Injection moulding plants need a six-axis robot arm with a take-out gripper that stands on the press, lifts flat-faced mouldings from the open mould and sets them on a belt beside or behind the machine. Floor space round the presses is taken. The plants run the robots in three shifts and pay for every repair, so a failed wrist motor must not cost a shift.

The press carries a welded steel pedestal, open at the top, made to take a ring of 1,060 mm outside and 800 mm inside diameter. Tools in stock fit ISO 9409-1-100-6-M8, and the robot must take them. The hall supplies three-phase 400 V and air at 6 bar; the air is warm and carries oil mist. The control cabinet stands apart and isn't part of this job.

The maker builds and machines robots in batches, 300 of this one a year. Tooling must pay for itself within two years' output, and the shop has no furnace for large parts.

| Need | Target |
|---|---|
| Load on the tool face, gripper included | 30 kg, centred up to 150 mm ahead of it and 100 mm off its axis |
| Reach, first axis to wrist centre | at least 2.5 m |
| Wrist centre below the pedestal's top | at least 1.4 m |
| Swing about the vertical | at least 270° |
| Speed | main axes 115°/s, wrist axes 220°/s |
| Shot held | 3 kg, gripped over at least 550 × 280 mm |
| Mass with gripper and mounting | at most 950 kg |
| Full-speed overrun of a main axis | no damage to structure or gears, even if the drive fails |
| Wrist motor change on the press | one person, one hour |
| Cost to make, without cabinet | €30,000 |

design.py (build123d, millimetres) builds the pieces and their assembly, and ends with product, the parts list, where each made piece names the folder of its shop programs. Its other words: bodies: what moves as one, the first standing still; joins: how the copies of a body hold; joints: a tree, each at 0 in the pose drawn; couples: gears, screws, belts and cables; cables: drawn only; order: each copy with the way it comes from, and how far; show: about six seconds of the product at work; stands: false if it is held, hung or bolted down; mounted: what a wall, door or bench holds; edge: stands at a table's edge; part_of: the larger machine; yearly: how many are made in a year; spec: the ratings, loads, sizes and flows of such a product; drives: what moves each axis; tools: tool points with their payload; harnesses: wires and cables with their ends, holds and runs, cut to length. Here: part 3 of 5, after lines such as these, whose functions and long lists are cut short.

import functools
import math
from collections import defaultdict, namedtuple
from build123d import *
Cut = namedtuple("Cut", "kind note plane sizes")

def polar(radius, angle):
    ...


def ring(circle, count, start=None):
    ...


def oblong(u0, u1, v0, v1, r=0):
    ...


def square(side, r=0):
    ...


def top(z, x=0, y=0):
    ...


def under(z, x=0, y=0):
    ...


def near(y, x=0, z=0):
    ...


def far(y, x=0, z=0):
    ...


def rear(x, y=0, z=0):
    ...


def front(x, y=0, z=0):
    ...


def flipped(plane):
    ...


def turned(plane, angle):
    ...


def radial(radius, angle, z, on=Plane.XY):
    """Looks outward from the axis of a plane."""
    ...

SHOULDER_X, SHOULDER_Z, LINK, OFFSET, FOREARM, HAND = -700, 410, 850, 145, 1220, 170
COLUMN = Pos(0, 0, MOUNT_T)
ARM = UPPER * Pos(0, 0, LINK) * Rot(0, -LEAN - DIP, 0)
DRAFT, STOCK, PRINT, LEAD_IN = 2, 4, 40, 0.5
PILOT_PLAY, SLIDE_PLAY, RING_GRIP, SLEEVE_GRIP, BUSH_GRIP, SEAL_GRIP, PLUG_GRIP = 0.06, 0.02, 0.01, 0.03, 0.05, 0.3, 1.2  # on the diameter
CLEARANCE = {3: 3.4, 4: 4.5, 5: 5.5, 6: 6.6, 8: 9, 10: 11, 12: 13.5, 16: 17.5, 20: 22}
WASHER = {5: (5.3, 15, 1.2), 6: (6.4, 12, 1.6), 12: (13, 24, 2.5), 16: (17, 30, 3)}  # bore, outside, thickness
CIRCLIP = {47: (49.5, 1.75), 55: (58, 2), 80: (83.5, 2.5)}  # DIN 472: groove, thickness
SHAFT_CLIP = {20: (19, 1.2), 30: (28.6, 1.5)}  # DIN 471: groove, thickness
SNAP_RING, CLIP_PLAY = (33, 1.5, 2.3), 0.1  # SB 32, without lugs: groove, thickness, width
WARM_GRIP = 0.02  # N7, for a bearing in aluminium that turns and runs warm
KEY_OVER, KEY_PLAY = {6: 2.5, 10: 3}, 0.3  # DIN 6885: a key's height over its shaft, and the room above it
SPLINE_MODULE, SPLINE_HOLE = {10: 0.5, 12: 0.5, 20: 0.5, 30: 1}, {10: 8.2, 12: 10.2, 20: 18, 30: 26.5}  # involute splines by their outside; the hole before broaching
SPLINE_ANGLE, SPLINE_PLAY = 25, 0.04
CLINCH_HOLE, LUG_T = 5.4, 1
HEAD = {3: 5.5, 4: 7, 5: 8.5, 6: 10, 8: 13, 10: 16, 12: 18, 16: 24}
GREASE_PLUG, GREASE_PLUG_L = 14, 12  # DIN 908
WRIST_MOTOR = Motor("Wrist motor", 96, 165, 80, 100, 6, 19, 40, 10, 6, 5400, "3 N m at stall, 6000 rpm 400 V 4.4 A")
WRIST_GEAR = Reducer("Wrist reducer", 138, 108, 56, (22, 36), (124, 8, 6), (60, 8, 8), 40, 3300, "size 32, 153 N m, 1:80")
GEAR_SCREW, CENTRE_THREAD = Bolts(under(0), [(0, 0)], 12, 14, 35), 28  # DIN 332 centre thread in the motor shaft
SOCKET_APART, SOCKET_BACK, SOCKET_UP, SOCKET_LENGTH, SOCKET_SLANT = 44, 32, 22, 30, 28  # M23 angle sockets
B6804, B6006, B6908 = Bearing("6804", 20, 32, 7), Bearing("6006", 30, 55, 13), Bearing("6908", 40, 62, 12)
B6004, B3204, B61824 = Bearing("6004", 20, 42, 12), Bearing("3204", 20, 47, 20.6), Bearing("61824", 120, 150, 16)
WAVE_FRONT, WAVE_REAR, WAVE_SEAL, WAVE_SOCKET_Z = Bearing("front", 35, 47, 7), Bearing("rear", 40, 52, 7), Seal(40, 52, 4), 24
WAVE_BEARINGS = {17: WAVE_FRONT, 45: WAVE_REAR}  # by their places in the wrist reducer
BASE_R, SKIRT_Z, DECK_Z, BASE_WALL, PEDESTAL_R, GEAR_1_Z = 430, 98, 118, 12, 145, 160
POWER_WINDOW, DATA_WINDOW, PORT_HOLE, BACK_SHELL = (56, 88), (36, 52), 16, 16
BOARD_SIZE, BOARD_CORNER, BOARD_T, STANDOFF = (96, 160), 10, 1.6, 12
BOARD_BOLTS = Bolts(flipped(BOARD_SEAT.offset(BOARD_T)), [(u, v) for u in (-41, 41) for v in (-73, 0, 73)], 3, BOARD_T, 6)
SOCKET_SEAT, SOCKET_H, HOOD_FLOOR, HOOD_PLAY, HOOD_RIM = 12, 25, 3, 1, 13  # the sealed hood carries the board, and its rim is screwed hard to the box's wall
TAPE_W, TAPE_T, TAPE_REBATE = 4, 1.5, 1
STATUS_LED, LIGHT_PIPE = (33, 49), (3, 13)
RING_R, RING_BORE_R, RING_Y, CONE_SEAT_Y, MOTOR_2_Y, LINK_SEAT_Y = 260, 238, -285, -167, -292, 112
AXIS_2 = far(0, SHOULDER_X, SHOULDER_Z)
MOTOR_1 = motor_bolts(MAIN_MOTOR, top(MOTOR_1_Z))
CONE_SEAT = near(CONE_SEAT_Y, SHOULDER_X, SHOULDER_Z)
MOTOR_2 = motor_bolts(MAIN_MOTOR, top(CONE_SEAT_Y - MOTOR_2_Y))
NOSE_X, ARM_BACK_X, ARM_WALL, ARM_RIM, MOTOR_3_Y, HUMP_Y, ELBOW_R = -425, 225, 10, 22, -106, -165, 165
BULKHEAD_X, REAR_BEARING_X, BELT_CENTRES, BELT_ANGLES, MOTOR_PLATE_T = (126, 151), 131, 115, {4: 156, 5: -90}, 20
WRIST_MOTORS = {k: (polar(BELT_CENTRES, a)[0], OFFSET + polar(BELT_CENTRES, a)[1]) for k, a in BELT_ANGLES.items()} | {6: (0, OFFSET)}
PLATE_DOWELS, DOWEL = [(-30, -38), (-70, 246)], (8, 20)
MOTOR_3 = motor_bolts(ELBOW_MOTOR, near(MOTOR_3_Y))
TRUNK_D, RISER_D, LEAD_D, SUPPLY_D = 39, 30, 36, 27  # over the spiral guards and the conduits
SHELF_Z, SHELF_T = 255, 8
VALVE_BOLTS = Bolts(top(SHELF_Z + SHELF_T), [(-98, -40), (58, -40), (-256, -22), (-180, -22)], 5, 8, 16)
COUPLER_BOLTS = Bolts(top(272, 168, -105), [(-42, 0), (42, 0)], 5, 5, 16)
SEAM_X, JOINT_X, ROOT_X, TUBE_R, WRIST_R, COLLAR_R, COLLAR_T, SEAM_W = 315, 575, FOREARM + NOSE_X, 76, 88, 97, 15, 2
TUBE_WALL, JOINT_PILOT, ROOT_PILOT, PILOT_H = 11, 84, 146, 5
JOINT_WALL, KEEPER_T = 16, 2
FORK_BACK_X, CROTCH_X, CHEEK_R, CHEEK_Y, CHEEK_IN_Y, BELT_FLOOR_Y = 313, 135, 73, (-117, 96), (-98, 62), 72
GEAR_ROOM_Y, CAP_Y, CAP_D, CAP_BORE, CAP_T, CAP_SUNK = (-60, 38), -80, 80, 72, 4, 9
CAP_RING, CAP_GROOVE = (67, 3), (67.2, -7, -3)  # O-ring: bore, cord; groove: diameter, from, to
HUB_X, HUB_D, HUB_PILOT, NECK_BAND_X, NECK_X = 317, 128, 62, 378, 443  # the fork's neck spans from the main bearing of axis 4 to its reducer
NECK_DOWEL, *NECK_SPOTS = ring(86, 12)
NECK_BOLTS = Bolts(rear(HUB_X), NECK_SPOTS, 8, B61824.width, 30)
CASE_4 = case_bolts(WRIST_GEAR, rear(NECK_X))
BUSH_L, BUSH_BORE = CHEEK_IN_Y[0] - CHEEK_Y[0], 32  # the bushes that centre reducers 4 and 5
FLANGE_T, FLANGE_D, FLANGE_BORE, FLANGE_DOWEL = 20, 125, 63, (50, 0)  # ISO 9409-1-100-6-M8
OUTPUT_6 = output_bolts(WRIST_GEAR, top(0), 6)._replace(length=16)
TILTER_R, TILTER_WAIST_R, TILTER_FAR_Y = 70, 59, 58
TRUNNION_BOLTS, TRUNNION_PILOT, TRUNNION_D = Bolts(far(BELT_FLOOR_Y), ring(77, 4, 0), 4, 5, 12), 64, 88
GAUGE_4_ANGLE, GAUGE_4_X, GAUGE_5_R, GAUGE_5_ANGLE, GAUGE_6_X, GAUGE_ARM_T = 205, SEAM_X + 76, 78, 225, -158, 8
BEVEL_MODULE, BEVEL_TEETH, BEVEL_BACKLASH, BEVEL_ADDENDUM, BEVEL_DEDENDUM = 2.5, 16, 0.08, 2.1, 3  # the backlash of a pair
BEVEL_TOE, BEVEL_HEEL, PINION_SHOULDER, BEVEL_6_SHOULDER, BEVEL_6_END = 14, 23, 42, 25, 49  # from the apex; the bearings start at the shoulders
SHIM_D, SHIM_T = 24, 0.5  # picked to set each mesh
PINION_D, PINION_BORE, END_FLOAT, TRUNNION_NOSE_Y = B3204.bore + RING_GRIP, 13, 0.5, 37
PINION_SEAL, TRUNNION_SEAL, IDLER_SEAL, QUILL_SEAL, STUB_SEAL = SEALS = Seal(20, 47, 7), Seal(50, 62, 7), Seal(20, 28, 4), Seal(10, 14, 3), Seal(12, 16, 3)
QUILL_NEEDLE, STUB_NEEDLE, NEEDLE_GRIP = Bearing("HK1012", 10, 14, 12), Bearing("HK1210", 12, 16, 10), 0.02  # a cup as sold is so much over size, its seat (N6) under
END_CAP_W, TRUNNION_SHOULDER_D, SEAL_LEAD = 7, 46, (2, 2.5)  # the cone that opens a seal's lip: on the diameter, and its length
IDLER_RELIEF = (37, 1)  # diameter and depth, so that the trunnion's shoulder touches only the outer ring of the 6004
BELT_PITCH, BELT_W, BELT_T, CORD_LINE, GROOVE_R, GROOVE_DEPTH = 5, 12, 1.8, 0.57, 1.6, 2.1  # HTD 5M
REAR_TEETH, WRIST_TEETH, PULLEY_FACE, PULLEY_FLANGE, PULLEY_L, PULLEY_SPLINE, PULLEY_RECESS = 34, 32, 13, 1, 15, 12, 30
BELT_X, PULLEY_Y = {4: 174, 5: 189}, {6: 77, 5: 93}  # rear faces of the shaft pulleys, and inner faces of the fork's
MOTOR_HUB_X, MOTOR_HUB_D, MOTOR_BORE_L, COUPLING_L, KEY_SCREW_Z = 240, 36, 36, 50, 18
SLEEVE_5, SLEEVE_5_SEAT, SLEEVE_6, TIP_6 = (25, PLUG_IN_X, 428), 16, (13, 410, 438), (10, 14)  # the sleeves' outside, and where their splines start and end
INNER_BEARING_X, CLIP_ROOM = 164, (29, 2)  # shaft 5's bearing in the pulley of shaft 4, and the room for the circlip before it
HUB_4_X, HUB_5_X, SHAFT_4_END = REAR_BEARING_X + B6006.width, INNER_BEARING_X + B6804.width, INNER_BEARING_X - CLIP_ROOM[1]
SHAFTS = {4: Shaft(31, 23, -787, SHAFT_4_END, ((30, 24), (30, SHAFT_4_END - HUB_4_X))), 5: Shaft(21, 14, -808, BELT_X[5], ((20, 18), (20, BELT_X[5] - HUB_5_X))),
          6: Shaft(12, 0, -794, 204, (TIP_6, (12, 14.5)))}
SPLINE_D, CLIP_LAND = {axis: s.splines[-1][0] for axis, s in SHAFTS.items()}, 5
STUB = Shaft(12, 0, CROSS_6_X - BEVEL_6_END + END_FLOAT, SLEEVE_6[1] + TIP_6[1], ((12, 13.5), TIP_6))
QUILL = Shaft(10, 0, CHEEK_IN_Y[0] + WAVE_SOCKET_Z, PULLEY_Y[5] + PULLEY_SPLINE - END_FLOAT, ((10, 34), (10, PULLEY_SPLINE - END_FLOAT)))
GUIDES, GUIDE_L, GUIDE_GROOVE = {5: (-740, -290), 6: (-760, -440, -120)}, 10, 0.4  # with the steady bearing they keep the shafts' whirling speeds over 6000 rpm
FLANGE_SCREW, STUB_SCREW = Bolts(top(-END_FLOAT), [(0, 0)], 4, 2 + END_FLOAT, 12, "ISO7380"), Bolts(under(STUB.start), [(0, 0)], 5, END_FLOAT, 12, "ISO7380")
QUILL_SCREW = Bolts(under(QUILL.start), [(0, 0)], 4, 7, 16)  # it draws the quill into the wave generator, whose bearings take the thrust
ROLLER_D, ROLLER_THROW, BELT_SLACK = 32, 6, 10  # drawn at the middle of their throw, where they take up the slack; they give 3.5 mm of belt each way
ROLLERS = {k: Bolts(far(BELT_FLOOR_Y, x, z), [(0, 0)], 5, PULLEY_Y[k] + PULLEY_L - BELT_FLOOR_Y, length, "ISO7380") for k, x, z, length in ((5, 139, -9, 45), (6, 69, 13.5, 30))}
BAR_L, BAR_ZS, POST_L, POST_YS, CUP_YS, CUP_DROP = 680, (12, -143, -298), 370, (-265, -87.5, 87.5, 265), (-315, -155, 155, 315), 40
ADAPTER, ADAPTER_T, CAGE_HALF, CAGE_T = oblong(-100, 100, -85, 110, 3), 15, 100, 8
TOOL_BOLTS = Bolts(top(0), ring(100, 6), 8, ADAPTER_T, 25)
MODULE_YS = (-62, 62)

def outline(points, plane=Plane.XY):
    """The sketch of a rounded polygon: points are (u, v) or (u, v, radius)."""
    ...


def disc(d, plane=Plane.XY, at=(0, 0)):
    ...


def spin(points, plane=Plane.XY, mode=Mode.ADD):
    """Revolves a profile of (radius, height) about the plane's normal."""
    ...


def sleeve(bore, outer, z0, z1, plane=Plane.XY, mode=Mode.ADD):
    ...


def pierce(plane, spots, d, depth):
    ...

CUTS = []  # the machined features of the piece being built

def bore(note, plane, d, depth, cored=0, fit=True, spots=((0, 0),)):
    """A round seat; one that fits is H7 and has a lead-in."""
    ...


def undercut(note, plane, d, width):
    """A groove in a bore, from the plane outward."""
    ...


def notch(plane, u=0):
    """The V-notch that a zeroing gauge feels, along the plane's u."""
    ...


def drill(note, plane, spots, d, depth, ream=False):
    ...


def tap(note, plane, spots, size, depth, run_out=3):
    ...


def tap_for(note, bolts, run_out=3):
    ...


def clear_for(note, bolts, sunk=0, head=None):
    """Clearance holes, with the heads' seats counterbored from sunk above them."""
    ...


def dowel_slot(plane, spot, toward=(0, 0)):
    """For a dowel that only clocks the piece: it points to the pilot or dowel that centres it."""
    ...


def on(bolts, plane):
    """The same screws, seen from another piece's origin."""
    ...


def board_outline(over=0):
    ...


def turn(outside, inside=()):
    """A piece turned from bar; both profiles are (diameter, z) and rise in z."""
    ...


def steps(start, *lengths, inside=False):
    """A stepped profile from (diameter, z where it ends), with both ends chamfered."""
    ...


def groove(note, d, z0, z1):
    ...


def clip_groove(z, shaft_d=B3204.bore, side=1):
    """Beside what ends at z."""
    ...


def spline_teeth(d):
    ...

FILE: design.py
def spline_flanks(d, heights, play=0):
    """Each flank of an involute spline, as points at heights over the pitch circle in modules; a tooth lies on x."""
    module, teeth, pressure = SPLINE_MODULE[d], spline_teeth(d), math.radians(SPLINE_ANGLE)
    pitch = module * teeth / 2

    def flank_point(tooth, side, r):
        angle = math.acos(min(pitch * math.cos(pressure) / r, 1))
        half = (math.pi * module / 2 + play) / (2 * pitch) + math.tan(pressure) - pressure - math.tan(angle) + angle
        return polar(r, tooth * 360 / teeth + side * math.degrees(half))

    return [[flank_point(tooth, side, pitch + h * module) for h in heights[::-side]] for tooth in range(teeth) for side in (-1, 1)]


def spline_section(flanks, z):
    lands = [Edge.make_line(flank[-1], following[0]) for flank, following in zip(flanks, flanks[1:] + flanks[:1])]
    return Face(Wire([edge for flank, land in zip(flanks, lands) for edge in (Edge.make_three_point_arc(*flank), land)])).moved(Pos(0, 0, z))


def spline(d, end, shoulder):
    """Its teeth are generated from the end of a shaft, and run out in a groove before the shoulder."""
    inner = shoulder + math.copysign(4 * SPLINE_MODULE[d], end - shoulder)
    groove("spline relief", d - 4.6 * SPLINE_MODULE[d], *sorted((inner, shoulder)))
    z0, z1 = sorted((end, inner))
    CUTS.append(Cut("spline", "spline", Plane.XY, dict(d=d, span=(z0, z1))))
    extrude(disc(d + 1, top(z0)) - spline_section(spline_flanks(d, (-1.25, -0.1, 1.15)), z0), z1 - z0, dir=(0, 0, 1), mode=Mode.SUBTRACT)


def spline_socket(d, z0, z1):
    flanks = spline_flanks(d, (-1.1, 0.1, 1.2), SPLINE_PLAY)
    CUTS.append(Cut("broach", "spline", Plane.XY, dict(section={"type": "polygon", "outline": [p for flank in flanks for p in flank]}, span=(z0, z1))))
    extrude(spline_section(flanks, z0), z1 - z0, dir=(0, 0, 1), mode=Mode.SUBTRACT)


def motor_keyway(length):
    """With a set screw over the key, which only keeps the hub from sliding."""
    key, to = WRIST_MOTOR.key, WRIST_MOTOR.shaft / 2 + KEY_OVER[WRIST_MOTOR.key] + KEY_PLAY
    CUTS.append(Cut("broach", "keyway", Plane.XY, dict(section={"type": "keyway", "w": key, "to": to}, span=(0, length))))
    extrude(outline(oblong(0, to, -key / 2, key / 2)), length, mode=Mode.SUBTRACT)
    tap("set screw", rear(MOTOR_HUB_D / 2, 0, KEY_SCREW_Z), [(0, 0)], 5, 11, run_out=2)


def pulley_d(teeth):
    return round(teeth * BELT_PITCH / math.pi - 2 * CORD_LINE, 2)


def pulley(teeth, length, hub, inside):
    """Hub, flange and teeth follow each other along z."""
    d, start = pulley_d(teeth), length - PULLEY_FACE
    turn(steps(0, *hub, (d + 5, start), (d, length)), steps(0, *inside, inside=True))
    root = d / 2 - GROOVE_DEPTH + GROOVE_R
    CUTS.append(Cut("grooves", "HTD 5M teeth", top(length), dict(teeth=teeth, root=root, outer=d / 2, depth=PULLEY_FACE)))
    gap = [(root - GROOVE_R, -GROOVE_R, GROOVE_R), (d / 2 + 1, -GROOVE_R), (d / 2 + 1, GROOVE_R), (root - GROOVE_R, GROOVE_R, GROOVE_R)]
    extrude([outline(gap, turned(top(length), (k + 0.5) * 360 / teeth)) for k in range(teeth)], -PULLEY_FACE, mode=Mode.SUBTRACT)


def short_pulley(teeth, shaft_d, length=PULLEY_L):
    splined = length - PULLEY_L + PULLEY_SPLINE
    with BuildPart() as part:
        pulley(teeth, length, [(SHIM_D, length - PULLEY_FACE - PULLEY_FLANGE)], [(SPLINE_HOLE[shaft_d], splined), (PULLEY_RECESS, length)])
        spline_socket(shaft_d, 0, splined)
    return part.part


def make_wrist_pulley():
    return short_pulley(WRIST_TEETH, B3204.bore)


def make_quill_pulley():
    return short_pulley(WRIST_TEETH, QUILL.outer)


def make_shaft_5_pulley():
    return short_pulley(REAR_TEETH, SPLINE_D[5], BELT_X[5] - HUB_5_X)


def make_pulley_flange():
    """It clamps a pulley on its spline, and guides the belt."""
    recess = PULLEY_L - PULLEY_SPLINE
    with BuildPart() as part:
        turn(steps(0, (PULLEY_RECESS - 0.1, recess), (pulley_d(WRIST_TEETH) + 5, recess + PULLEY_FLANGE + LEAD_IN)))
        clear_for("screw", FLANGE_SCREW, sunk=2.5, head=8)
    return part.part


def make_shaft_4_pulley():
    """It holds the bearing of shaft 5 between a shoulder and a snap ring."""
    splined, shoulder, length = (x - HUB_4_X for x in (SHAFT_4_END, INNER_BEARING_X, BELT_X[4]))
    inside = [(SPLINE_HOLE[SPLINE_D[4]], splined), (CLIP_ROOM[0], shoulder), (B6804.outer - WARM_GRIP, length)]
    with BuildPart() as part:
        pulley(REAR_TEETH, length, [(38, length - PULLEY_FACE - PULLEY_FLANGE)], inside)
        undercut("snap ring groove", top(shoulder + B6804.width), SNAP_RING[0], SNAP_RING[1] + CLIP_PLAY)
        spline_socket(SPLINE_D[4], 0, shoulder)
    return part.part


def motor_pulley(axis):
    length = MOTOR_HUB_X - BELT_X[axis] + PULLEY_FACE
    with BuildPart() as part:
        pulley(REAR_TEETH, length, [(MOTOR_HUB_D, length - PULLEY_FACE - PULLEY_FLANGE)], [(WRIST_MOTOR.shaft, MOTOR_BORE_L), (26, length)])
        motor_keyway(MOTOR_BORE_L)
    return part.part


def make_motor_4_pulley():
    return motor_pulley(4)


def make_motor_5_pulley():
    return motor_pulley(5)


def make_shaft_coupling():
    run_out = MOTOR_BORE_L - 4.5
    with BuildPart() as part:
        turn(steps(0, (MOTOR_HUB_D, COUPLING_L)), steps(0, (WRIST_MOTOR.shaft, MOTOR_BORE_L), (SPLINE_HOLE[SPLINE_D[6]], COUPLING_L), inside=True))
        drill("run-out of the keyway", rear(MOTOR_HUB_D / 2, 0, run_out), [(0, 0)], 8, 11)
        motor_keyway(run_out)
        spline_socket(SPLINE_D[6], MOTOR_BORE_L, COUPLING_L)
    return part.part


def splined_sleeve(d, outer, start, end, seat=0):
    """Its mouth is a funnel for the long shaft; with its seat it is pressed on to a shank."""
    hole = SPLINE_HOLE[d]
    inside = steps(start - seat, *[(d - RING_GRIP, start)] * bool(seat), (hole, end), inside=True)
    with BuildPart() as part:
        turn(steps(start - seat, (outer, end)), inside[:-2] + [(hole, end - 2), (hole + 3, end)])
        spline_socket(d, start - seat, end)
    return part.part


def make_sleeve_5():
    return splined_sleeve(SPLINE_D[5], *SLEEVE_5, SLEEVE_5_SEAT)


def make_sleeve_6():
    return splined_sleeve(TIP_6[0], *SLEEVE_6)


BEVEL_CONE = BEVEL_MODULE * BEVEL_TEETH * math.sqrt(0.5)


def bevel_gap():
    """Half a tooth gap on the back cone as (across, height over the pitch cone): root, foot of the flank, pitch point, tip."""
    pressure = math.radians(20)
    base = BEVEL_CONE * math.cos(pressure)

    def flank(height):
        angle = math.acos(base / (BEVEL_CONE + height))
        half = (math.pi * BEVEL_MODULE / 4 + BEVEL_BACKLASH / 4) / BEVEL_CONE + math.tan(angle) - angle - math.tan(pressure) + pressure
        return (BEVEL_CONE + height) * math.sin(half), (BEVEL_CONE + height) * math.cos(half) - BEVEL_CONE

    return [(0, -BEVEL_DEDENDUM), flank(-1.6), flank(0), flank(BEVEL_ADDENDUM + 0.4)]


def bevel_point(across, height, scale=1):
    return Vector((BEVEL_CONE + height) * math.sqrt(0.5), across, (BEVEL_CONE - height) * math.sqrt(0.5)) * scale


def bevel(end, inside=(), shoulder=PINION_SHOULDER):
    """A mitre gear on its shank, with the apex at the origin and a gap on x."""
    tip, shank = bevel_point(0, BEVEL_ADDENDUM), [(SHIM_D, shoulder - SHIM_T), (PINION_D, end)]
    head = [(round(2 * tip.X * BEVEL_TOE / tip.Z, 2), BEVEL_TOE), (round(2 * tip.X, 2), round(tip.Z, 2)), (round(2 * (tip.X + tip.Z - BEVEL_HEEL), 2), BEVEL_HEEL)]
    turn(head + [(shank[0][0], BEVEL_HEEL)] + steps(BEVEL_HEEL, *shank)[2:], steps(BEVEL_TOE, *inside, inside=True) if inside else ())
    CUTS.append(Cut("bevel", "bevel teeth", under(BEVEL_TOE), {}))
    (root, foot, pitch, crest), ends = bevel_gap(), []
    for scale in (0.58, 1.1):
        left, right = ([bevel_point(side * w, h, scale) for w, h in (foot, pitch, crest)] for side in (1, -1))
        ends.append(Wire([Edge.make_three_point_arc(left[0], bevel_point(*root, scale), right[0]), Edge.make_three_point_arc(*right),
                          Edge.make_line(right[2], left[2]), Edge.make_three_point_arc(*reversed(left))]))
    gap = Solid.make_loft(ends, ruled=True)
    add([gap.rotate(Axis.Z, k * 360 / BEVEL_TEETH) for k in range(BEVEL_TEETH)], mode=Mode.SUBTRACT)


def make_shaft_5_bevel():
    end = PULLEY_Y[5] + PULLEY_SPLINE
    with BuildPart() as part:
        bevel(end, [(STUB_NEEDLE.outer - NEEDLE_GRIP, BEVEL_TOE + STUB_NEEDLE.width + STUB_SEAL.width + 1), (PINION_BORE, end)])
        clip_groove(PINION_SHOULDER + B3204.width)
        spline(B3204.bore, end, PULLEY_Y[5])
    return part.part


def make_shaft_6_bevel():
    plain = BEVEL_6_END - END_FLOAT - STUB.splines[0][1]
    with BuildPart() as part:
        bevel(BEVEL_6_END, [(PINION_BORE, plain), (SPLINE_HOLE[STUB.outer], BEVEL_6_END)], BEVEL_6_SHOULDER)
        clip_groove(BEVEL_6_SHOULDER + B3204.width)
        spline_socket(STUB.outer, plain, BEVEL_6_END)
    return part.part


def make_hollow_pinion():
    end = PULLEY_Y[6] + PULLEY_L
    with BuildPart() as part:
        bevel(end, [(PINION_BORE, end - QUILL_NEEDLE.width - QUILL_SEAL.width - 1), (QUILL_NEEDLE.outer - NEEDLE_GRIP, end)])
        clip_groove(PULLEY_Y[6] + PULLEY_SPLINE)
        spline(B3204.bore, end, PULLEY_Y[6])
    return part.part


def solid_pinion(axis):
    seat = PULLEY_Y[axis] + PULLEY_SPLINE
    with BuildPart() as part:
        bevel(seat - END_FLOAT)
        clip_groove(PINION_SHOULDER + B3204.width)
        spline(B3204.bore, seat - END_FLOAT, PULLEY_Y[axis])
        tap_for("flange screw", on(FLANGE_SCREW, top(seat - END_FLOAT)))
    return part.part


def make_long_pinion():
    return solid_pinion(5)


def make_short_pinion():
    return solid_pinion(6)


def shaft(s, guides=()):
    CUTS.append(Cut("saw", "shaft", Plane.XY, dict(shaft=s)))
    (first, front_length), (last, rear_length) = s.splines
    outside = steps(s.start, (first, s.start + front_length), (s.outer, s.end - rear_length), (last, s.end))
    spin([(s.bore / 2, s.start), *((d / 2, z) for d, z in dict.fromkeys(outside)), (s.bore / 2, s.end)])
    spline(first, s.start, s.start + front_length)
    spline(last, s.end, s.end - rear_length)
    for x in guides:
        groove("guide groove", s.outer - 2 * GUIDE_GROOVE, x - 0.1, x + GUIDE_L + 0.1)


def rear_seat(b, z):
    """The k5 seat of a long shaft's bearing, which lies between a circlip and the pulley's hub."""
    groove("bearing seat", b.bore + RING_GRIP, z - CLIP_LAND, z + b.width)
    clip_groove(z, b.bore, -1)


def make_shaft_4():
    steady = JOINT_X + JOINT_WALL - FOREARM
    with BuildPart() as part:
        shaft(SHAFTS[4])
        rear_seat(B6006, REAR_BEARING_X)
        groove("relief", B6006.bore - 0.3, SHAFTS[4].start, steady - B6006.width - 3)
        groove("sliding seat", B6006.bore - 2 * SLIDE_PLAY, steady - B6006.width - 3, steady + 5)
    return part.part


def make_shaft_5():
    with BuildPart() as part:
        shaft(SHAFTS[5], GUIDES[5])
        rear_seat(B6804, INNER_BEARING_X)
        clip_groove(BELT_X[4] + PULLEY_SPLINE)
    return part.part


def make_shaft_6():
    with BuildPart() as part:
        shaft(SHAFTS[6], GUIDES[6])
    return part.part


def make_stub_shaft():
    with BuildPart() as part:
        shaft(STUB)
        tap_for("end screw", STUB_SCREW)
    return part.part


def make_quill_shaft():
    with BuildPart() as part:
        shaft(QUILL)
        tap_for("end screw", QUILL_SCREW)
        tap_for("flange screw", on(FLANGE_SCREW, top(QUILL.end)))
    return part.part


def make_trunnion():
    """The hollow pinion runs in it on a 6804 at the gear, and on a 6004 that takes the pull of both belts."""
    end = BELT_FLOOR_Y + TRUNNION_BOLTS.grip
    shoulder = end - B6004.width
    with BuildPart() as part:
        turn(steps(TRUNNION_NOSE_Y, (B6908.bore + RING_GRIP, TILTER_FAR_Y), (TRUNNION_SHOULDER_D, CHEEK_IN_Y[1]), (TRUNNION_PILOT - SLIDE_PLAY, BELT_FLOOR_Y), (TRUNNION_D, end)),
             steps(TRUNNION_NOSE_Y, (B6804.outer - RING_GRIP, PINION_SHOULDER + B6804.width), (IDLER_SEAL.outer, shoulder - IDLER_RELIEF[1]),
                   (IDLER_RELIEF[0], shoulder), (B6004.outer - RING_GRIP, end), inside=True))
        drill("screws", top(end), TRUNNION_BOLTS.spots, CLEARANCE[4], TRUNNION_BOLTS.grip + 1)
    return part.part


def make_seal_sleeve():
    """The track of the trunnion's seal, so large that the hollow pinion's teeth pass clear through the lip."""
    d, end = TRUNNION_SEAL.bore, TILTER_FAR_Y - B6908.width
    lead = [(d - SEAL_LEAD[0], TRUNNION_NOSE_Y), (d, TRUNNION_NOSE_Y + SEAL_LEAD[1])]
    with BuildPart() as part:
        turn([*lead, (d, end - END_FLOAT), (TRUNNION_SHOULDER_D, end - END_FLOAT), (TRUNNION_SHOULDER_D, end)], steps(TRUNNION_NOSE_Y, (B6908.bore + RING_GRIP - SLEEVE_GRIP, end), inside=True))
    return part.part


def make_fork_neck():
    """Its zeroing notch lies on x."""
    floor, holes_at = HUB_X + NECK_BOLTS.grip, lambda x: turned(top(x), -GAUGE_4_ANGLE)
    with BuildPart() as part:
        turn(steps(HUB_X, (B61824.bore + RING_GRIP, floor), (HUB_D, NECK_BAND_X), (WRIST_GEAR.outer, NECK_X)), steps(HUB_X, (HUB_PILOT, floor), (WRIST_GEAR.spigot, NECK_X), inside=True))
        notch(radial(WRIST_GEAR.outer / 2, 0, GAUGE_4_X))
        mirrored = lambda spots: [(u, -v) for u, v in spots]
        drill("fork screws", flipped(holes_at(HUB_X)), mirrored(NECK_SPOTS), CLEARANCE[NECK_BOLTS.size], NECK_BOLTS.grip + 1)
        dowel_slot(flipped(holes_at(HUB_X)), *mirrored([NECK_DOWEL]))
        tap_for("reducer screws", on(CASE_4, holes_at(NECK_X)))
    return part.part


def make_centring_bush():
    end = BUSH_L + PILOT_H
    with BuildPart() as part:
        seat, pilot = steps(0, (WRIST_GEAR.pilot + BUSH_GRIP, BUSH_L - 2)), steps(BUSH_L - 2, (WRIST_GEAR.pilot - SLIDE_PLAY, end))
        turn(seat[:-1] + pilot[1:], steps(0, (BUSH_BORE, end), inside=True))
    return part.part


def make_gear_room_cap():
    with BuildPart() as part:
        turn(steps(-10, (CAP_BORE - 2 * PILOT_PLAY, 0), (CAP_D - 0.4, CAP_T), (60, CAP_SUNK + 3)))
        groove("O-ring groove", *CAP_GROOVE)
    return part.part


def make_tool_flange():
    """Its face is ISO 9409-1-100-6-M8; its zeroing notch lies in line with the dowel."""
    with BuildPart() as part:
        turn(steps(-3, (WRIST_GEAR.pilot - PILOT_PLAY, 0), (FLANGE_D, FLANGE_T)))
        bore("centring bore", top(FLANGE_T), FLANGE_BORE, 6)
        clear_for("reducer screws", OUTPUT_6, sunk=FLANGE_T - OUTPUT_6.grip)
        tap_for("tool screws", on(TOOL_BOLTS, top(FLANGE_T)))
        drill("dowel", top(FLANGE_T), [FLANGE_DOWEL], 8, FLANGE_T + 2, ream=True)
        notch(radial(FLANGE_D / 2, 0, FLANGE_T - HAND - GAUGE_6_X))
    return part.part


def make_resolver_board():
    with BuildPart() as part:
        extrude(outline(board_outline()), BOARD_T)
        pierce(top(BOARD_T), BOARD_BOLTS.spots, 3.2, BOARD_T)
    return part.part


# ======== Bought motors: the flange's face is z = 0 and the shaft points to -z

def octagon(motor, less=0):
    half, slant = motor.side * 0.48 - less, (motor.circle - HEAD[motor.bolt]) / 2 - 2 - less
    edge = slant * math.sqrt(2) - half
    return [(u * c - v * s, u * s + v * c, 5) for c, s in ((1, 0), (0, 1), (-1, 0), (0, -1)) for u, v in ((half, -edge), (half, edge))]


def motor_room(motor):
    return motor.circle - HEAD[motor.bolt] - 18


def motor_socket(motor, side):
    """The mouth of the power (-1) or resolver (1) socket."""
    way = Vector(0, -math.sin(math.radians(SOCKET_SLANT)), -math.cos(math.radians(SOCKET_SLANT)))
    return Plane(Vector(side * min(SOCKET_APART, motor.side / 3) / 2, -motor.side * 0.48 - SOCKET_UP, motor.length - SOCKET_BACK) + way * SOCKET_LENGTH, (1, 0, 0), way)


def make_motor_housing(motor):
    length, bearing = motor.length, motor.shaft + 24
    with BuildPart() as part:
        extrude(outline(square(motor.side, motor.side / 10)), motor.flange)
        extrude(outline(octagon(motor, 1.5)), length - 2)
        for z0, z1 in ((0.16, 0.66), (0.67, 0.88), (0.89, 1)):
            extrude(outline(octagon(motor), top(z0 * length)), (z1 - z0) * length)
        spin([(0, -3), (motor.spigot / 2 - 1, -3), ((motor.spigot - SLIDE_PLAY) / 2, -2), ((motor.spigot - SLIDE_PLAY) / 2, 0), (0, 0)])
        sleeve(0, motor.side / 2, length, length + 2)
        extrude(outline(ring(motor.side / 7, 6), top(length)), 8)
        extrude([disc(motor.side / 24, top(length), at) for at in ring(motor.side * 0.42, 4) + ring(motor_room(motor) + 2, 4, 67.5)], 4)
        for side in (-1, 1):
            mouth = motor_socket(motor, side)
            extrude(outline(square(27, 5), near(-motor.side * 0.4, mouth.origin.X, length - SOCKET_BACK)), motor.side * 0.08 + SOCKET_UP)
            spin([(0, 0), (12, 0), (12, -SOCKET_LENGTH - 12, 8), (0, -SOCKET_LENGTH - 12)], mouth)
        pierce(top(motor.flange), ring(motor.circle, 4), CLEARANCE[motor.bolt], motor.flange)
        sleeve(0, motor_room(motor), 18, length - 6, mode=Mode.SUBTRACT)
        sleeve(bearing, motor_room(motor), 0.78 * length, 0.78 * length + 12)
        sleeve(0, bearing, 4, 18, mode=Mode.SUBTRACT)
        sleeve(0, motor.shaft + 1, -3, 4, mode=Mode.SUBTRACT)
    return part.part


def make_ring(inner, outer, z0, z1):
    with BuildPart() as part:
        sleeve(inner, outer, z0, z1)
    return part.part


def make_motor_stator(motor):
    return make_ring(motor.side / 2 + 2, motor_room(motor), 22, 0.62 * motor.length)


def make_motor_brake(motor):
    return make_ring(motor.shaft + 1, motor_room(motor) - 10, 0.65 * motor.length, 0.78 * motor.length)


def make_motor_resolver(motor):
    return make_ring(motor.shaft + 1, motor.shaft + 34, 0.78 * motor.length + 12, motor.length - 9)


def make_motor_bearing(motor):
    return make_ring(motor.shaft + 0.06, motor.shaft + 24, 0, 12)


def make_motor_rotor(motor):
    r, length = motor.shaft / 2, motor.length
    with BuildPart() as part:
        spin([(0, -motor.reach), (r - 1, -motor.reach), (r, 1 - motor.reach), (r, 16.1), (r + 4, 16.1), (r + 4, 28), (motor.side / 4, 28),
              (motor.side / 4, 0.6 * length), (r, 0.6 * length), (r, length - 10), (0, length - 10)])
        extrude(outline(oblong(-motor.key / 2, motor.key / 2, 5 - motor.reach, -12, motor.key / 2 - 0.5), rear(0)), r + KEY_OVER[motor.key])
        if motor != WRIST_MOTOR:
            pierce(under(-motor.reach), GEAR_SCREW.spots, GEAR_SCREW.size, CENTRE_THREAD)
    return part.part


# ======== Bought reducers, their teeth undrawn: the output face is z = 0 and the input comes from +z

def gear_sizes(gear):
    """Bore of the case, circle of the cranks, and the diameter of the input gear's stem."""
    return gear.spigot - 20, round(gear.spigot * 0.48), gear.pilot / 2


def case_holes(gear):
    circle, count, size = gear.case_bolts
    pierce(top(gear.flange[1]), ring(circle, count), CLEARANCE[size], gear.flange[1] - gear.flange[0])


def output_depth(gear):
    return round(1.8 * gear.output_bolts[2])


def output_holes(gear):
    circle, count, size = gear.output_bolts
    pierce(under(0), ring(circle, count), size, output_depth(gear))


def make_cycloid_case(gear):
    inner, _, stem = gear_sizes(gear)
    r = (gear.spigot - SLIDE_PLAY) / 2
    with BuildPart() as part:
        spin([(inner / 2, 4), (r - 1, 4), (r - 1, gear.flange[0]), (gear.outer / 2, gear.flange[0]), (gear.outer / 2, gear.flange[1]), (r, gear.flange[1]),
              (r, gear.length - 1), (r - 1, gear.length), (stem / 2 + 11, gear.length), (stem / 2 + 11, gear.length - 8), (inner / 2, gear.length - 8)])
        case_holes(gear)
    return part.part


def make_cycloid_carrier(gear):
    inner, cranks, _ = gear_sizes(gear)
    length = gear.length
    with BuildPart() as part:
        sleeve(0, inner - 1, 0, 0.1 * length)
        sleeve(0, inner - 30, 0, 0.28 * length)
        sleeve(gear.pilot, inner - 30, 0.58 * length, 0.76 * length)
        sleeve(gear.pilot, inner - 16, 0.73 * length, 0.76 * length)
        extrude([disc(inner / 5, top(0.28 * length), at) for at in ring(cranks + 20, 3)], 0.3 * length)
        pierce(top(length), ring(cranks, 3, 0), inner / 9, 0.85 * length)
        pierce(under(0), [(0, 0)], gear.pilot, PILOT_H + 2)
        output_holes(gear)
    return part.part


def make_cycloid_bearing(gear):
    inner = gear_sizes(gear)[0]
    return make_ring(inner - 29.9, inner, 0.1, 0.15 * gear.length - 0.1)


def make_input_bearing(gear):
    """It centres the input gear between the planet gears."""
    return make_ring(gear_sizes(gear)[2] + SLIDE_PLAY, gear.pilot, 0.6 * gear.length, 0.74 * gear.length)


def make_input_seal(gear):
    """A radial shaft seal; its lip is drawn as moulded, before the input gear's stem spreads it."""
    r, z = gear_sizes(gear)[2] / 2, gear.length
    with BuildPart() as part:
        spin([(r + 1, z), (r + 11, z), (r + 11, z - 8), (r + 8, z - 8), (r + 8, z - 3), (r + 3, z - 3), (r + 3, z - 7), (r + 0.5, z - 7), (r - 1.2, z - 5.5), (r + 1, z - 2.5)])
    return part.part


def make_cycloid_pins(gear):
    inner = gear_sizes(gear)[0]
    with BuildPart() as part:
        sleeve(inner - 6, inner, 0.3 * gear.length, 0.56 * gear.length)
        extrude([disc(8, top(0.3 * gear.length), at) for at in ring(inner - 9, 40)], 0.26 * gear.length)
    return part.part


def make_cycloid_disc(gear):
    inner, cranks, _ = gear_sizes(gear)
    with BuildPart() as part:
        lobes = [polar(inner / 2 - 9 - 4 * (k % 4 > 1), k * 90 / 39) for k in range(4 * 39)]  # drawn clear of the pins
        extrude(outline(lobes), 0.12 * gear.length)
        for spots, d in (([(0, 0)], gear.pilot - 10), (ring(cranks + 20, 3), inner / 5 + 6), (ring(cranks, 3, 0), inner / 6)):
            pierce(under(0), spots, d, gear.length)
    return part.part


def make_cycloid_crank(gear):
    inner, cranks, stem = gear_sizes(gear)
    with BuildPart() as part:
        sleeve(0, inner / 9, 0.15 * gear.length, 0.8 * gear.length)
        sleeve(0, inner / 6, 0.3 * gear.length, 0.56 * gear.length)
        sleeve(0, cranks - stem - 1, 0.78 * gear.length, 0.89 * gear.length)
    return part.part


def make_input_gear(gear, motor, motor_z):
    """From the planet gears up to the motor's keyed shaft; the motor's flange lies at motor_z."""
    stem, hub, tip = gear_sizes(gear)[2] / 2, motor.shaft / 2 + 10, motor_z - motor.reach
    with BuildPart() as part:
        seat, head, shank = tip - GEAR_SCREW.grip, HEAD[GEAR_SCREW.size] / 2 + 1, CLEARANCE[GEAR_SCREW.size] / 2
        spin([(head, 0.6 * gear.length), (stem - 1, 0.6 * gear.length), (stem, 0.61 * gear.length), (stem, tip - 14), (hub, tip - 6), (hub, motor_z - 8),
              (motor.shaft / 2, motor_z - 8), (motor.shaft / 2, tip), (shank, tip), (shank, seat), (head, seat)])
        extrude(outline(oblong(-motor.key / 2, motor.key / 2, tip, motor_z), rear(0)), motor.shaft / 2 + 3.3, mode=Mode.SUBTRACT)
    return part.part


def make_circular_spline(gear=WRIST_GEAR):
    r, seat, wall = (gear.spigot - SLIDE_PLAY) / 2, WAVE_SEAL.outer / 2, max(WAVE_BEARINGS)
    with BuildPart() as part:
        spin([(40.5, 2), (56, 2), (56, gear.flange[0]), (gear.outer / 2, gear.flange[0]), (gear.outer / 2, gear.flange[1]), (r, gear.flange[1]), (r, gear.length - 1),
              (r - 1, gear.length), (seat, gear.length), (seat, wall), (40.5, wall), (40.5, 18), (49, 18), (49, 6), (40.5, 6)])
        case_holes(gear)
    return part.part


def make_flexspline(gear=WRIST_GEAR):
    z, b = min(WAVE_BEARINGS.items())
    with BuildPart() as part:
        spin([(gear.pilot / 2, 0), (40, 0), (40, 5.9), (37, 5.9), (37, 18.1), (40, 18.1), (40, 43), (39, 43), (39, z + b.width), (b.outer / 2, z + b.width), (b.outer / 2, z), (gear.pilot / 2, z)])
        output_holes(gear)
    return part.part


def make_wave_generator(shaft_d, hole):
    """It runs in the unit's own two bearings, which centre it and take its thrust."""
    (z0, first), (z1, second) = WAVE_BEARINGS.items()
    with BuildPart() as part:
        spin([(hole / 2, z0), (first.bore / 2, z0), (first.bore / 2, WAVE_SOCKET_Z), (19.5, WAVE_SOCKET_Z), (19.5, 30), (38.95, 30), (38.95, 42), (22, 42), (22, z1),
              (second.bore / 2, z1), (second.bore / 2, WRIST_GEAR.length), (0, WRIST_GEAR.length), (0, WAVE_SOCKET_Z + hole / 2), *[(hole / 2, WAVE_SOCKET_Z)] * bool(hole)])
        spline_socket(shaft_d, WAVE_SOCKET_Z, WRIST_GEAR.length)
    return part.part


# ======== Other bought parts

def race(b, play=0):
    """Where the rings of a bearing part; its balls are drawn as a band on the outer one, which runs in the inner one's groove"""
    r, balls = b.bore / 2 + 0.175 * (b.outer - b.bore) + play, 0.08 * (b.outer - b.bore)
    z0, z1 = 0.3 * b.width + play, 0.7 * b.width - play
    return [(r, 0), (r, z0), (r - balls, z0), (r - balls, z1), (r, z1), (r, b.width)]


def make_inner_ring(b):
    with BuildPart() as part:
        spin([(b.bore / 2, 0), *race(b), (b.bore / 2, b.width)])
    return part.part


def make_outer_ring(b):
    with BuildPart() as part:
        spin([(b.outer / 2, 0), *race(b, 0.05), (b.outer / 2, b.width)])
    return part.part


def make_screw(kind, size, length):
    r, socket = size / 2, {"ISO4762": 0.8, "ISO7380": 0.6, "ISO4026": 0.5}.get(kind, 0) * size / math.cos(math.pi / 6)
    high = {"ISO4762": size, "ISO7380": 0.55 * size, "ISO4017": 0.625 * size, "ISO4026": 0}[kind]
    with BuildPart() as part:
        spin([(0, -length), (r - 0.5, -length), (r, 0.5 - length), (r, 0), (0, 0)])
        if kind == "ISO4762":
            spin([(0, 0), (HEAD[size] / 2, 0), (HEAD[size] / 2, 0.9 * high), (HEAD[size] * 0.44, high), (0, high)])
        elif kind == "ISO7380":
            spin([(0, 0), (1.9 * r, 0), (1.8 * r, 0.4 * high), (0.8 * r, high), (0, high)])
        elif kind == "ISO4017":
            extrude(outline(ring(1.5 * size / math.cos(math.pi / 6), 6, 0)), high)
        if socket:
            extrude(outline(ring(socket, 6, 0), top(high)), -0.55 * (high or size), mode=Mode.SUBTRACT)
    return part.part


def make_washer(size):
    inner, outer, thickness = WASHER[size]
    return make_ring(inner, outer, 0, thickness)


def make_clinch_nut():
    with BuildPart() as part:
        spin([(2, -0.9), (CLINCH_HOLE / 2, -0.9), (CLINCH_HOLE / 2, 0), (3.95, 0), (3.95, 2), (2, 2)])
    return part.part


def open_ring(inner, outer, thickness, eye_circle, eye_d):
    eyes = [polar(eye_circle / 2, side * 17) for side in (1, -1)]
    with BuildPart() as part:
        sleeve(inner, outer, 0, thickness)
        extrude(outline([(0, 0), polar(outer, -17), polar(outer, 17)]), thickness, mode=Mode.SUBTRACT)
        extrude([disc(eye_d, at=eye) for eye in eyes], thickness)
        pierce(top(thickness), eyes, 2, thickness)
    return part.part


def make_circlip(bore_d):
    d, thickness = CIRCLIP[bore_d]
    return open_ring(0.84 * d, d, thickness, 0.86 * d, 0.12 * d)


def make_shaft_circlip(shaft_d):
    d, thickness = SHAFT_CLIP[shaft_d]
    return open_ring(d, d + 5, thickness, d + 4.6, 4.4)


def make_snap_ring():
    d, thickness, width = SNAP_RING
    with BuildPart() as part:
        sleeve(d - 2 * width, d, 0, thickness)
        extrude(outline([(0, 0), polar(d, -12), polar(d, 12)]), thickness, mode=Mode.SUBTRACT)
    return part.part


def make_shaft_seal(s):
    """Its lip is toward z = 0, and is drawn as moulded, before the shaft spreads it."""
    r, rim, wall = s.bore / 2, (s.outer + SEAL_GRIP) / 2, min((s.outer - s.bore) / 6, 2)
    with BuildPart() as part:
        spin([(r + wall / 3, s.width), (rim, s.width), (rim, 0), (rim - wall, 0), (rim - wall, s.width - wall), (r + 1.2 * wall, s.width - wall), (r + 1.2 * wall, 0.1 * s.width),
              (r + wall / 3, 0.1 * s.width), (r - wall / 3, 0.25 * s.width), (r + wall / 3, 0.6 * s.width)])
    return part.part


def make_end_cap(d):
    with BuildPart() as part:
        sleeve(0, d + SEAL_GRIP, -END_CAP_W, 0)
        sleeve(0, d - 4, -END_CAP_W, -1, mode=Mode.SUBTRACT)
    return part.part


def make_needle_bearing(b):
    return make_ring(b.bore + 2 * SLIDE_PLAY, b.outer + NEEDLE_GRIP, 0, b.width)


def make_grease_plug():
    with BuildPart() as part:
        spin([(0, -GREASE_PLUG_L), (GREASE_PLUG / 2, -GREASE_PLUG_L), (GREASE_PLUG / 2, 0), (9.5, 0), (9.5, 3, 0.5), (0, 3)])
        extrude(outline(ring(6.9, 6), top(3)), -7, mode=Mode.SUBTRACT)
    return part.part


def make_dowel(d, length):
    return make_ring(0, d + RING_GRIP, 0, length)


def make_o_ring(bore_d, cord):
    with BuildPart() as part:
        Torus((bore_d + cord) / 2, cord / 2)
    return part.part


def make_grommet(hole):
    r = (hole + PLUG_GRIP) / 2
    with BuildPart() as part:
        spin([(r - 5, 3, 2), (r + 3, 3, 2), (r + 3, 0), (r, 0), (r, -12), (r - 1, -13), (r - 5, -13, 2)])
    return part.part


def make_shaft_guide(axis):
    with BuildPart() as part:
        sleeve(SHAFTS[axis].outer - 2 * GUIDE_GROOVE, SHAFTS[axis - 1].bore - 0.2, 0, GUIDE_L)
        extrude(outline(oblong(0, 20, -0.5, 0.5)), GUIDE_L, mode=Mode.SUBTRACT)
    return part.part


def make_tension_roller(axis):
    """A ball-bearing roller on an eccentric post, drawn as one piece"""
    high = ROLLERS[axis].grip
    with BuildPart() as part:
        sleeve(0, 12, 0, high)
        sleeve(0, ROLLER_D, high - PULLEY_FACE, high, top(0, ROLLER_THROW))
        pierce(top(high), [(0, 0)], CLEARANCE[ROLLERS[axis].size], high)
    return part.part


def make_hexagon(across, hole, height):
    with BuildPart() as part:
        extrude(outline(ring(across / math.cos(math.pi / 6), 6, 0)), height)
        pierce(top(height), [(0, 0)], hole, height)
    return part.part


def belt_line(wheels):
    """A closed line, anticlockwise round wheels (u, v, radius); one of negative radius presses on its back."""
    pairs = zip(wheels, wheels[1:] + wheels[:1])
    normals = [math.degrees(math.atan2(v1 - v0, u1 - u0) - math.acos((r0 - r1) / math.hypot(u1 - u0, v1 - v0))) for (u0, v0, r0), (u1, v1, r1) in pairs]
    wraps = [(normal - normals[k - 1]) % 360 - 360 * (wheels[k][2] < 0) for k, normal in enumerate(normals)]
    arcs = [[Vector(u, v) + Vector(polar(r, normal - share * wrap)) for share in (1, 0.5, 0)] for (u, v, r), normal, wrap in zip(wheels, normals, wraps)]
    return Wire([edge for arc, following in zip(arcs, arcs[1:] + arcs[:1]) for edge in (Edge.make_three_point_arc(*arc), Edge.make_line(arc[2], following[0]))])


def make_belt(teeth, centres, roller=None):
    r = pulley_d(teeth) / 2 + 0.02  # its teeth are left off
    with BuildPart() as part:
        for out, mode in ((BELT_T, Mode.ADD), (0, Mode.SUBTRACT)):
            wheels = [(0, 0, r + out), (centres, 0, r + out)]
            if roller:
                post = roller.plane.origin
                wheels.insert(1 if post.Z > 0 else 2, (post.X + ROLLER_THROW, -post.Z, out - BELT_T - ROLLER_D / 2 - 0.02))
            extrude(Face(belt_line(wheels)), BELT_W, dir=(0, 0, 1), mode=mode)
    return part.part


STUD = 12


def stud_length(buffer):
    return 1.5 * buffer.stud


def make_buffer(b):
    with BuildPart() as part:
        spin([(0, -stud_length(b)), (b.stud / 2, -stud_length(b)), (b.stud / 2, 0), (b.d / 2, 0), (0.45 * b.d, b.length, b.d / 10), (0, b.length)])
    return part.part


def make_gauge_cartridge(length):
    """A spring holds its probe back, as drawn, until the dial gauge is screwed on."""
    with BuildPart() as part:
        spin([(0, -length), (1.5, 1.5 - length), (3, 1.5 - length), (3, -STUD), (4, -STUD), (4, 0), (7, 0), (7, 14, 2), (0, 14)])
        extrude(outline(ring(18, 6)), 5)
    return part.part


def make_plug(d):
    r = (d + PLUG_GRIP) / 2
    with BuildPart() as part:
        spin([(0, 3), (d * 0.6, 3, 1.5), (d * 0.6, 0), (r, 0), (r, -7), (r - 1, -8), (r - 2.5, -8), (r - 2.5, 0), (0, 0)])
    return part.part


def clamp_stud(d):
    return SHELF_T if d <= LEAD_D else STUD


def clamp_height(d):
    return d / 2 + 14

def make_clamp(d):
    """A conduit clamp on an M8 stud; the conduit runs along x."""
    with BuildPart() as part:
        spin([(0, -clamp_stud(d)), (4, -clamp_stud(d)), (4, 0), (9, 0), (9, 12), (0, 12)])
        spin(oblong(d / 2, d / 2 + 5, -10, 10, 2), rear(0, 0, clamp_height(d)))
    return part.part


def make_conduit_bush(d, hole):
    with BuildPart() as part:
        spin([(d / 2, -8, 2), (hole / 2 + 5, -8, 2), (hole / 2 + 5, 0), (hole / 2, 0), (hole / 2, 12, 2), (d / 2, 12, 2)])
    return part.part


def make_connector(bolts, width, length, height, gland, window=None):
    """A heavy-duty connector, housing and mated hood, long along y; gland is the plane where its cable leaves. A sealed back shell reaches through the window."""
    reach = [max(abs(p[k]) for p in bolts.spots) + 6 for k in (0, 1)]
    with BuildPart() as part:
        extrude(outline(oblong(-max(reach[0], width / 2), max(reach[0], width / 2), -reach[1], reach[1], 4)), bolts.grip)
        extrude(outline(oblong(1 - width / 2, width / 2 - 1, 1 - length / 2, length / 2 - 1, 5)), 0.35 * height)
        extrude(outline(oblong(-width / 2, width / 2, -length / 2, length / 2, 8), top(0.35 * height)), 0.65 * height, taper=2)
        extrude(outline(oblong(-width / 2 - 3, width / 2 + 3, -length / 4, length / 4, 2), top(0.25 * height)), 0.22 * height)
        spin([(0, -30), (13, -30), (13, -9), (11, -9), (11, 0, 3), (0, 0)], gland)
        if window:
            u, v = (side / 2 - 1 for side in window)
            extrude(outline(oblong(-u, u, -v, v, 6)), -BACK_SHELL)
        pierce(top(bolts.grip), bolts.spots, CLEARANCE[bolts.size], bolts.grip)
    return part.part


POWER_GLAND, DATA_GLAND, COUPLER_GLAND = rear(52, 0, 82), near(-56, 0, 34), far(56, 0, 60)
COUPLER_SCREWS = COUPLER_BOLTS._replace(spots=[(v, u) for u, v in COUPLER_BOLTS.spots])


def make_bulkhead():
    with BuildPart() as part:
        spin([(0, -16), (PORT_HOLE / 2, -16), (PORT_HOLE / 2, 0), (8, 20, 2), (0, 20)])
        extrude(outline(ring(24, 6)), 6)
    return part.part


def make_board_socket():
    """A screened M12 socket: soldered to the board, and sealed and bonded to the hood by its nut."""
    with BuildPart() as part:
        spin([(0, 0), (6, 0), (6, SOCKET_SEAT - 3), (10, SOCKET_SEAT - 3), (10, SOCKET_SEAT), (PORT_HOLE / 2, SOCKET_SEAT), (PORT_HOLE / 2, SOCKET_H), (0, SOCKET_H)])
    return part.part


def make_hood_seal():
    with BuildPart() as part:
        extrude(outline(board_outline(HOOD_PLAY + TAPE_W)) - outline(board_outline(HOOD_PLAY)), TAPE_T, dir=(0, 0, 1))
    return part.part


def make_light_pipe():
    r, length = (LIGHT_PIPE[0] + SLEEVE_GRIP) / 2, LIGHT_PIPE[1]
    with BuildPart() as part:
        spin([(0, -length), (r - 0.2, -length), (r, -HOOD_FLOOR), (r, 0), (r + 1, 0), (r + 1, 1, 0.5), (0, 1)])
    return part.part


def make_exciter():
    """TO-263-7: the middle of its tab is the origin, and its leads point to +y."""
    with BuildPart() as part:
        extrude(outline(oblong(-5, 5, -4.2, 4.2)), 1.3)
        extrude(outline(oblong(-5, 5, -3.1, 6.1)), 4.4)
        extrude([outline(oblong(1.27 * k - 0.3, 1.27 * k + 0.3, 6, 10.8)) for k in range(-3, 4)], 0.5)
    return part.part


def foot_plate(points, spots, thickness=8):
    extrude(outline(points), thickness)
    pierce(top(thickness), spots, CLEARANCE[5], thickness)


def make_air_valve():
    with BuildPart() as part:
        foot_plate(oblong(-105, 65, -68, -12, 4), VALVE_BOLTS.spots[:2])
        extrude(outline(oblong(-90, 50, -70, -10, 5)), 46)
        extrude(outline(oblong(-10, 48, -62, -18, 5)), 62)
        pierce(KNOB_PORT, [(0, 0)], NIPPLE_D, NIPPLE_L + 2)
    return part.part


def make_shut_off_valve():
    with BuildPart() as part:
        foot_plate(oblong(-262, -174, -62, -14, 4), VALVE_BOLTS.spots[2:])
        extrude(outline([(-248, 0), (-188, 0), (-172, 58, 6), (-198, 72, 6), (-229, 30, 6), (-248, 30, 2)], near(-30)), 32)
        pierce(SILENCER_PORT, [(0, 0)], NIPPLE_D, NIPPLE_L + 2)
    return part.part


NIPPLE_D, NIPPLE_PITCH, NIPPLE_L = 9.728, 0.907, 7  # G1/8
GAUGE_PORT, SILENCER_PORT, KNOB_PORT = top(30, 26, 16), front(-248, -46, 19.5), near(-70, -40, 28)


def make_knob(d, length):
    with BuildPart() as part:
        spin([(0, -NIPPLE_L), (NIPPLE_D / 2, -NIPPLE_L), (NIPPLE_D / 2, 0), (d / 2 - 3, 0), (d / 2 - 3, 0.2 * length), (d / 2, 0.2 * length), (d / 2, length, 3), (0, length)])
    return part.part


def make_block(width, length, height):
    with BuildPart() as part:
        extrude(outline(oblong(-width / 2, width / 2, -length / 2, length / 2, 3)), height)
    return part.part


def make_valve_bank():
    with BuildPart() as part:
        foot_plate(oblong(-96, 96, -10, 10, 3), [(y, 0) for y in POST_YS[1:3]])
        extrude(outline(oblong(-72, 72, -44, 18, 3)), 22)
    return part.part


def make_ejector():
    with BuildPart() as part:
        extrude(outline(oblong(-9, 9, -44, 18, 2)), 14)
        spin(oblong(0, 8.5, -44, 2), far(0, 0, 20))
    return part.part


def make_regulator():
    with BuildPart() as part:
        foot_plate(oblong(-10, 20, -10, 10, 3), [(0, 0)])
        extrude(outline(oblong(9, 43, -17, 34, 5)), 30)
        pierce(GAUGE_PORT, [(0, 0)], NIPPLE_D, NIPPLE_L + 2)
    return part.part


def make_vacuum_switch():
    with BuildPart() as part:
        foot_plate(oblong(-8, 12, -8, 8, 3), [(0, 0)])
        extrude(outline(oblong(8, 38, -22, 12, 3)), 22)
    return part.part


def make_bus_module():
    with BuildPart() as part:
        foot_plate(oblong(-70, 70, -12, 12, 3), [(y, 0) for y in MODULE_YS])
        extrude(outline(oblong(-55, 55, -20, 20, 3)), 24)
        extrude([disc(12, top(24), (u, 0)) for u in (-40, -20, 0, 20, 40)], 8)
    return part.part


COUPLING_TAIL, COUPLING_MOUTH = front(-22, 0, 18), front(36, 0, 18)


def make_quick_coupling():
    with BuildPart() as part:
        spin([(0, -CAGE_T), (4, -CAGE_T), (4, 0), (9, 0), (9, 8), (0, 8)])
        spin([(0, -22), (8, -22), (8, -12), (11, -12), (11, 12), (8, 12), (8, 36), (0, 36)], rear(0, 0, 18))
    return part.part


def make_clamp_lever():
    with BuildPart() as part:
        spin([(0, -25), (2.5, -25), (2.5, 0), (7, 0), (8, 26, 3), (0, 26)])
        extrude(outline([(0, -6), (48, -4, 3), (48, 4, 3), (0, 6)], top(16)), 8)
    return part.part


STEM_BACK, STEM_OUT = 44, 56


def make_cup_stem():
    with BuildPart() as part:
        seat, r = STEM_OUT - NIPPLE_L - 2, NIPPLE_D / 2
        spin([(2.5, -STEM_BACK), (5, -STEM_BACK), (5, 0), (7, 0), (7, 16), (4.5, 16), (4.5, seat - 4), (8, seat - 4), (8, STEM_OUT), (r, STEM_OUT), (r, seat), (2.5, seat)])
        extrude(outline(ring(19, 6)) - disc(5), 5, dir=(0, 0, 1))
    return part.part


def make_suction_cup():
    with BuildPart() as part:
        spin([(2, -NIPPLE_L), (NIPPLE_D / 2, -NIPPLE_L), (NIPPLE_D / 2, 0), (8, 0), (8, 4), (16, 9), (11, 13), (16, 17), (12, 20), (20, 26), (17.5, 26), (9.5, 20), (2, 20)])
    return part.part


TEE_HALF, TEE_Z = 15, 12


def make_fitting(tee):
    with BuildPart() as part:
        spin([(0, -5), (2.5, -5), (2.5, 0), (5, 0), (5, TEE_Z), (0, TEE_Z)])
        sleeve(0, 11, -TEE_HALF, TEE_HALF if tee else 6, far(0, 0, TEE_Z))
        sleeve(0, 4, -TEE_HALF, TEE_HALF if tee else 2, far(0, 0, TEE_Z), Mode.SUBTRACT)
        sleeve(0, 2.5, -5, TEE_Z, mode=Mode.SUBTRACT)
    return part.part


# ======== Assembly: where each copy lies, what it moves with, and the order

PLACES, BODIES, JOINS, SCREWS = defaultdict(list), defaultdict(list), [], {}


def at(frame, plane):
    return frame * plane.location


def way(place):
    return [round(v, 6) for v in Plane(place).z_dir]


def point(place, *offset):
    return [round(v, 3) for v in (place * Pos(*offset) if offset else place).position]


def put(piece, body, *places):
    names = [f"{piece}-{len(PLACES[piece]) + k + 1}" for k in range(len(places))]
    PLACES[piece] += places
    BODIES[body] += names
    return names


def step(names, place, travel=100):
    """The copies come in along the z axis of place, from its + side, or from its - side if travel is negative."""
    return {"put": names, "from": [math.copysign(1, travel) * v for v in way(place)], "travel": abs(travel)}


def fit(piece, body, place, travel=100, join=None):
    names = put(piece, body, place)
    if join:
        JOINS.append([names[0], *join])
    return step(names, place, travel)


def group(name, steps_, place, travel):
    return [{"group": name, "steps": steps_}, step([f"@{name}"], place, travel)]


def screw(bolts, frame, body, travel=0):
    title = {"ISO4762": "Cap screw", "ISO7380": "Button screw", "ISO4026": "Set screw", "ISO4017": "Anchor bolt"}[bolts.kind]
    piece, seat = f"{title} M{bolts.size}x{bolts.length}", at(frame, bolts.plane.offset(bolts.grip))
    SCREWS[piece] = bolts.kind, bolts.size, bolts.length
    return step(put(piece, body, *(seat * Pos(*spot) for spot in bolts.spots)), seat, travel or bolts.length + 5)


def dowels(plane, spots, frame, body, host, dowel=DOWEL):
    seat = at(frame, plane)
    names = put(f"Dowel {dowel[0]}", body, *(seat * Pos(*spot, -dowel[1] / 2) for spot in spots))
    JOINS.extend([name, host, "press"] for name in names)
    return step(names, seat, dowel[1])


def up(place, z):
    return place * Pos(0, 0, z)


def seal_name(s):
    return f"Shaft seal {s.bore}x{s.outer}"


def seal(s, place, body, host, travel=60):
    return fit(seal_name(s), body, place, travel, (host, "press"))


def buffers(b, planes, frame, body):
    return [fit(f"Buffer {b.d}", body, at(frame, plane), stud_length(b) + 5) for plane in planes]


def gauge(length, place, body):
    return fit(f"Gauge cartridge {length}", body, place, length + 5)


def screw_on_washers(bolts, frame, body, travel=0):
    seat = at(frame, bolts.plane.offset(bolts.grip))
    washers = put(f"Washer M{bolts.size}", body, *(seat * Pos(*spot) for spot in bolts.spots))
    return [step(washers, seat, travel or 20), screw(bolts._replace(grip=bolts.grip + WASHER[bolts.size][2]), frame, body, travel)]


def clinch_nuts(sheet, face, spots):
    """Pressed in from behind; face is the sheet's back, looking outward."""
    names = put("Clinch nut", "base", *(at(face, under(0, *spot)) for spot in spots))
    JOINS.extend([name, sheet, "press"] for name in names)
    return step(names, face, -10)


def circlip(b, place, body, travel=60):
    return fit(f"Circlip {b.outer}", body, up(place, b.width), travel)


def screw_from_beside(bolts, frame, body):
    """Screws round a tube: each is brought in sideways, then along its axis."""
    seat = Plane(at(frame, bolts.plane))
    return [{"put": [name], "path": [list(seat.z_dir * (bolts.length + 5)), list(seat.x_dir * u + seat.y_dir * v)]} for name, (u, v) in zip(screw(bolts, frame, body)["put"], bolts.spots)]


def bearing(b, place, inner, outer, travel=40):
    """inner, outer: each ring's body, and the copy that it is pressed on to (k5, M6) unless it slides."""
    rings = put(f"Bearing {b.name} inner ring", inner[0], place) + put(f"Bearing {b.name} outer ring", outer[0], place)
    JOINS.extend([name, seat[1], "press"] for name, seat in zip(rings, (inner, outer)) if seat[1])
    return step(rings, place, travel)


def motor(m, place, body, rotor_body, rotor_turn=0):
    names = [n for part in ("housing", "stator", "brake", "resolver") for n in put(f"{m.name} {part}", body, place)]
    names += put(f"{m.name} bearing", body, place * Pos(0, 0, 4), place * Pos(0, 0, 0.78 * m.length))
    return step(names + put(f"{m.name} rotor", rotor_body, place * Rot(0, 0, rotor_turn)), place, m.reach + 20)


def geared_motor(m, axis, gear_place, body, rotor_turn=0):
    """A motor with the reducer's input gear keyed and screwed to its shaft."""
    place, rotor = MOTORS[axis], f"rotor {axis}"
    bench = [motor(m, place, body, rotor, rotor_turn), fit(f"Input gear {axis}", rotor, gear_place, -100), screw(GEAR_SCREW, place * Pos(0, 0, -m.reach), rotor, 280)]
    return group(f"motor {axis}", bench, place, 420)


def cycloid(gear, place, case_body, carrier_body, travel):
    name, length = gear.name, gear.length
    names = [n for part in ("case", "pin ring", "input seal") for n in put(f"{name} {part}", case_body, place)]
    names += put(f"{name} bearing", case_body, *(place * Pos(0, 0, z * length) for z in (0.1, 0.58)))
    names += put(f"{name} carrier", carrier_body, place) + put(f"{name} input bearing", carrier_body, place)
    names += put(f"{name} disc", carrier_body, *(place * Pos(0, 0, z * length) for z in (0.305, 0.435)))
    names += put(f"{name} crank", carrier_body, *(place * Pos(*spot) for spot in ring(gear_sizes(gear)[1], 3, 0)))
    return step(names, place, travel)


def strain_wave(place, case_body, output_body, axis, input_body, travel, input_turn=0):
    names = put("Circular spline", case_body, place) + put("Cross roller bearing", case_body, place) + put("Flexspline", output_body, place)
    for (z, b), body in zip(WAVE_BEARINGS.items(), (output_body, case_body)):
        names += put(f"Wrist reducer {b.name} bearing inner ring", input_body, up(place, z)) + put(f"Wrist reducer {b.name} bearing outer ring", body, up(place, z))
    names += put("Wrist reducer input seal", case_body, up(place, WRIST_GEAR.length - WAVE_SEAL.width))
    return step(names + put(f"Wave generator {axis}", input_body, place * Rot(0, 0, input_turn)), place, travel)


def belt(piece, body, place):
    return {"put": put(piece, body, place), "in_place": "wound"}  # an endless belt, slipped slack over the open ends of its pulleys and then tensioned


GEAR_1, GEAR_2, GEAR_3 = at(COLUMN, top(GEAR_1_Z)), at(COLUMN, flipped(AXIS_2.offset(LINK_SEAT_Y))), at(ARM, near(LINK_SEAT_Y))
CONE = at(COLUMN, CONE_SEAT)
MOTOR_BACK_X = ARM_BACK_X + MOTOR_PLATE_T
MOTOR_TURNS = {1: 180, 2: 0, 3: 90, 4: 0, 5: -90, 6: 180}  # where the sockets look
MOTORS = {1: at(COLUMN, MOTOR_1.plane), 2: at(CONE, MOTOR_2.plane), 3: at(ARM, MOTOR_3.plane), **{k: at(ARM, rear(MOTOR_BACK_X, *p)) for k, p in WRIST_MOTORS.items()}}
MOTORS = {k: place * Rot(0, 0, MOTOR_TURNS[k]) for k, place in MOTORS.items()}
HALF_TOOTH = 180 / BEVEL_TEETH
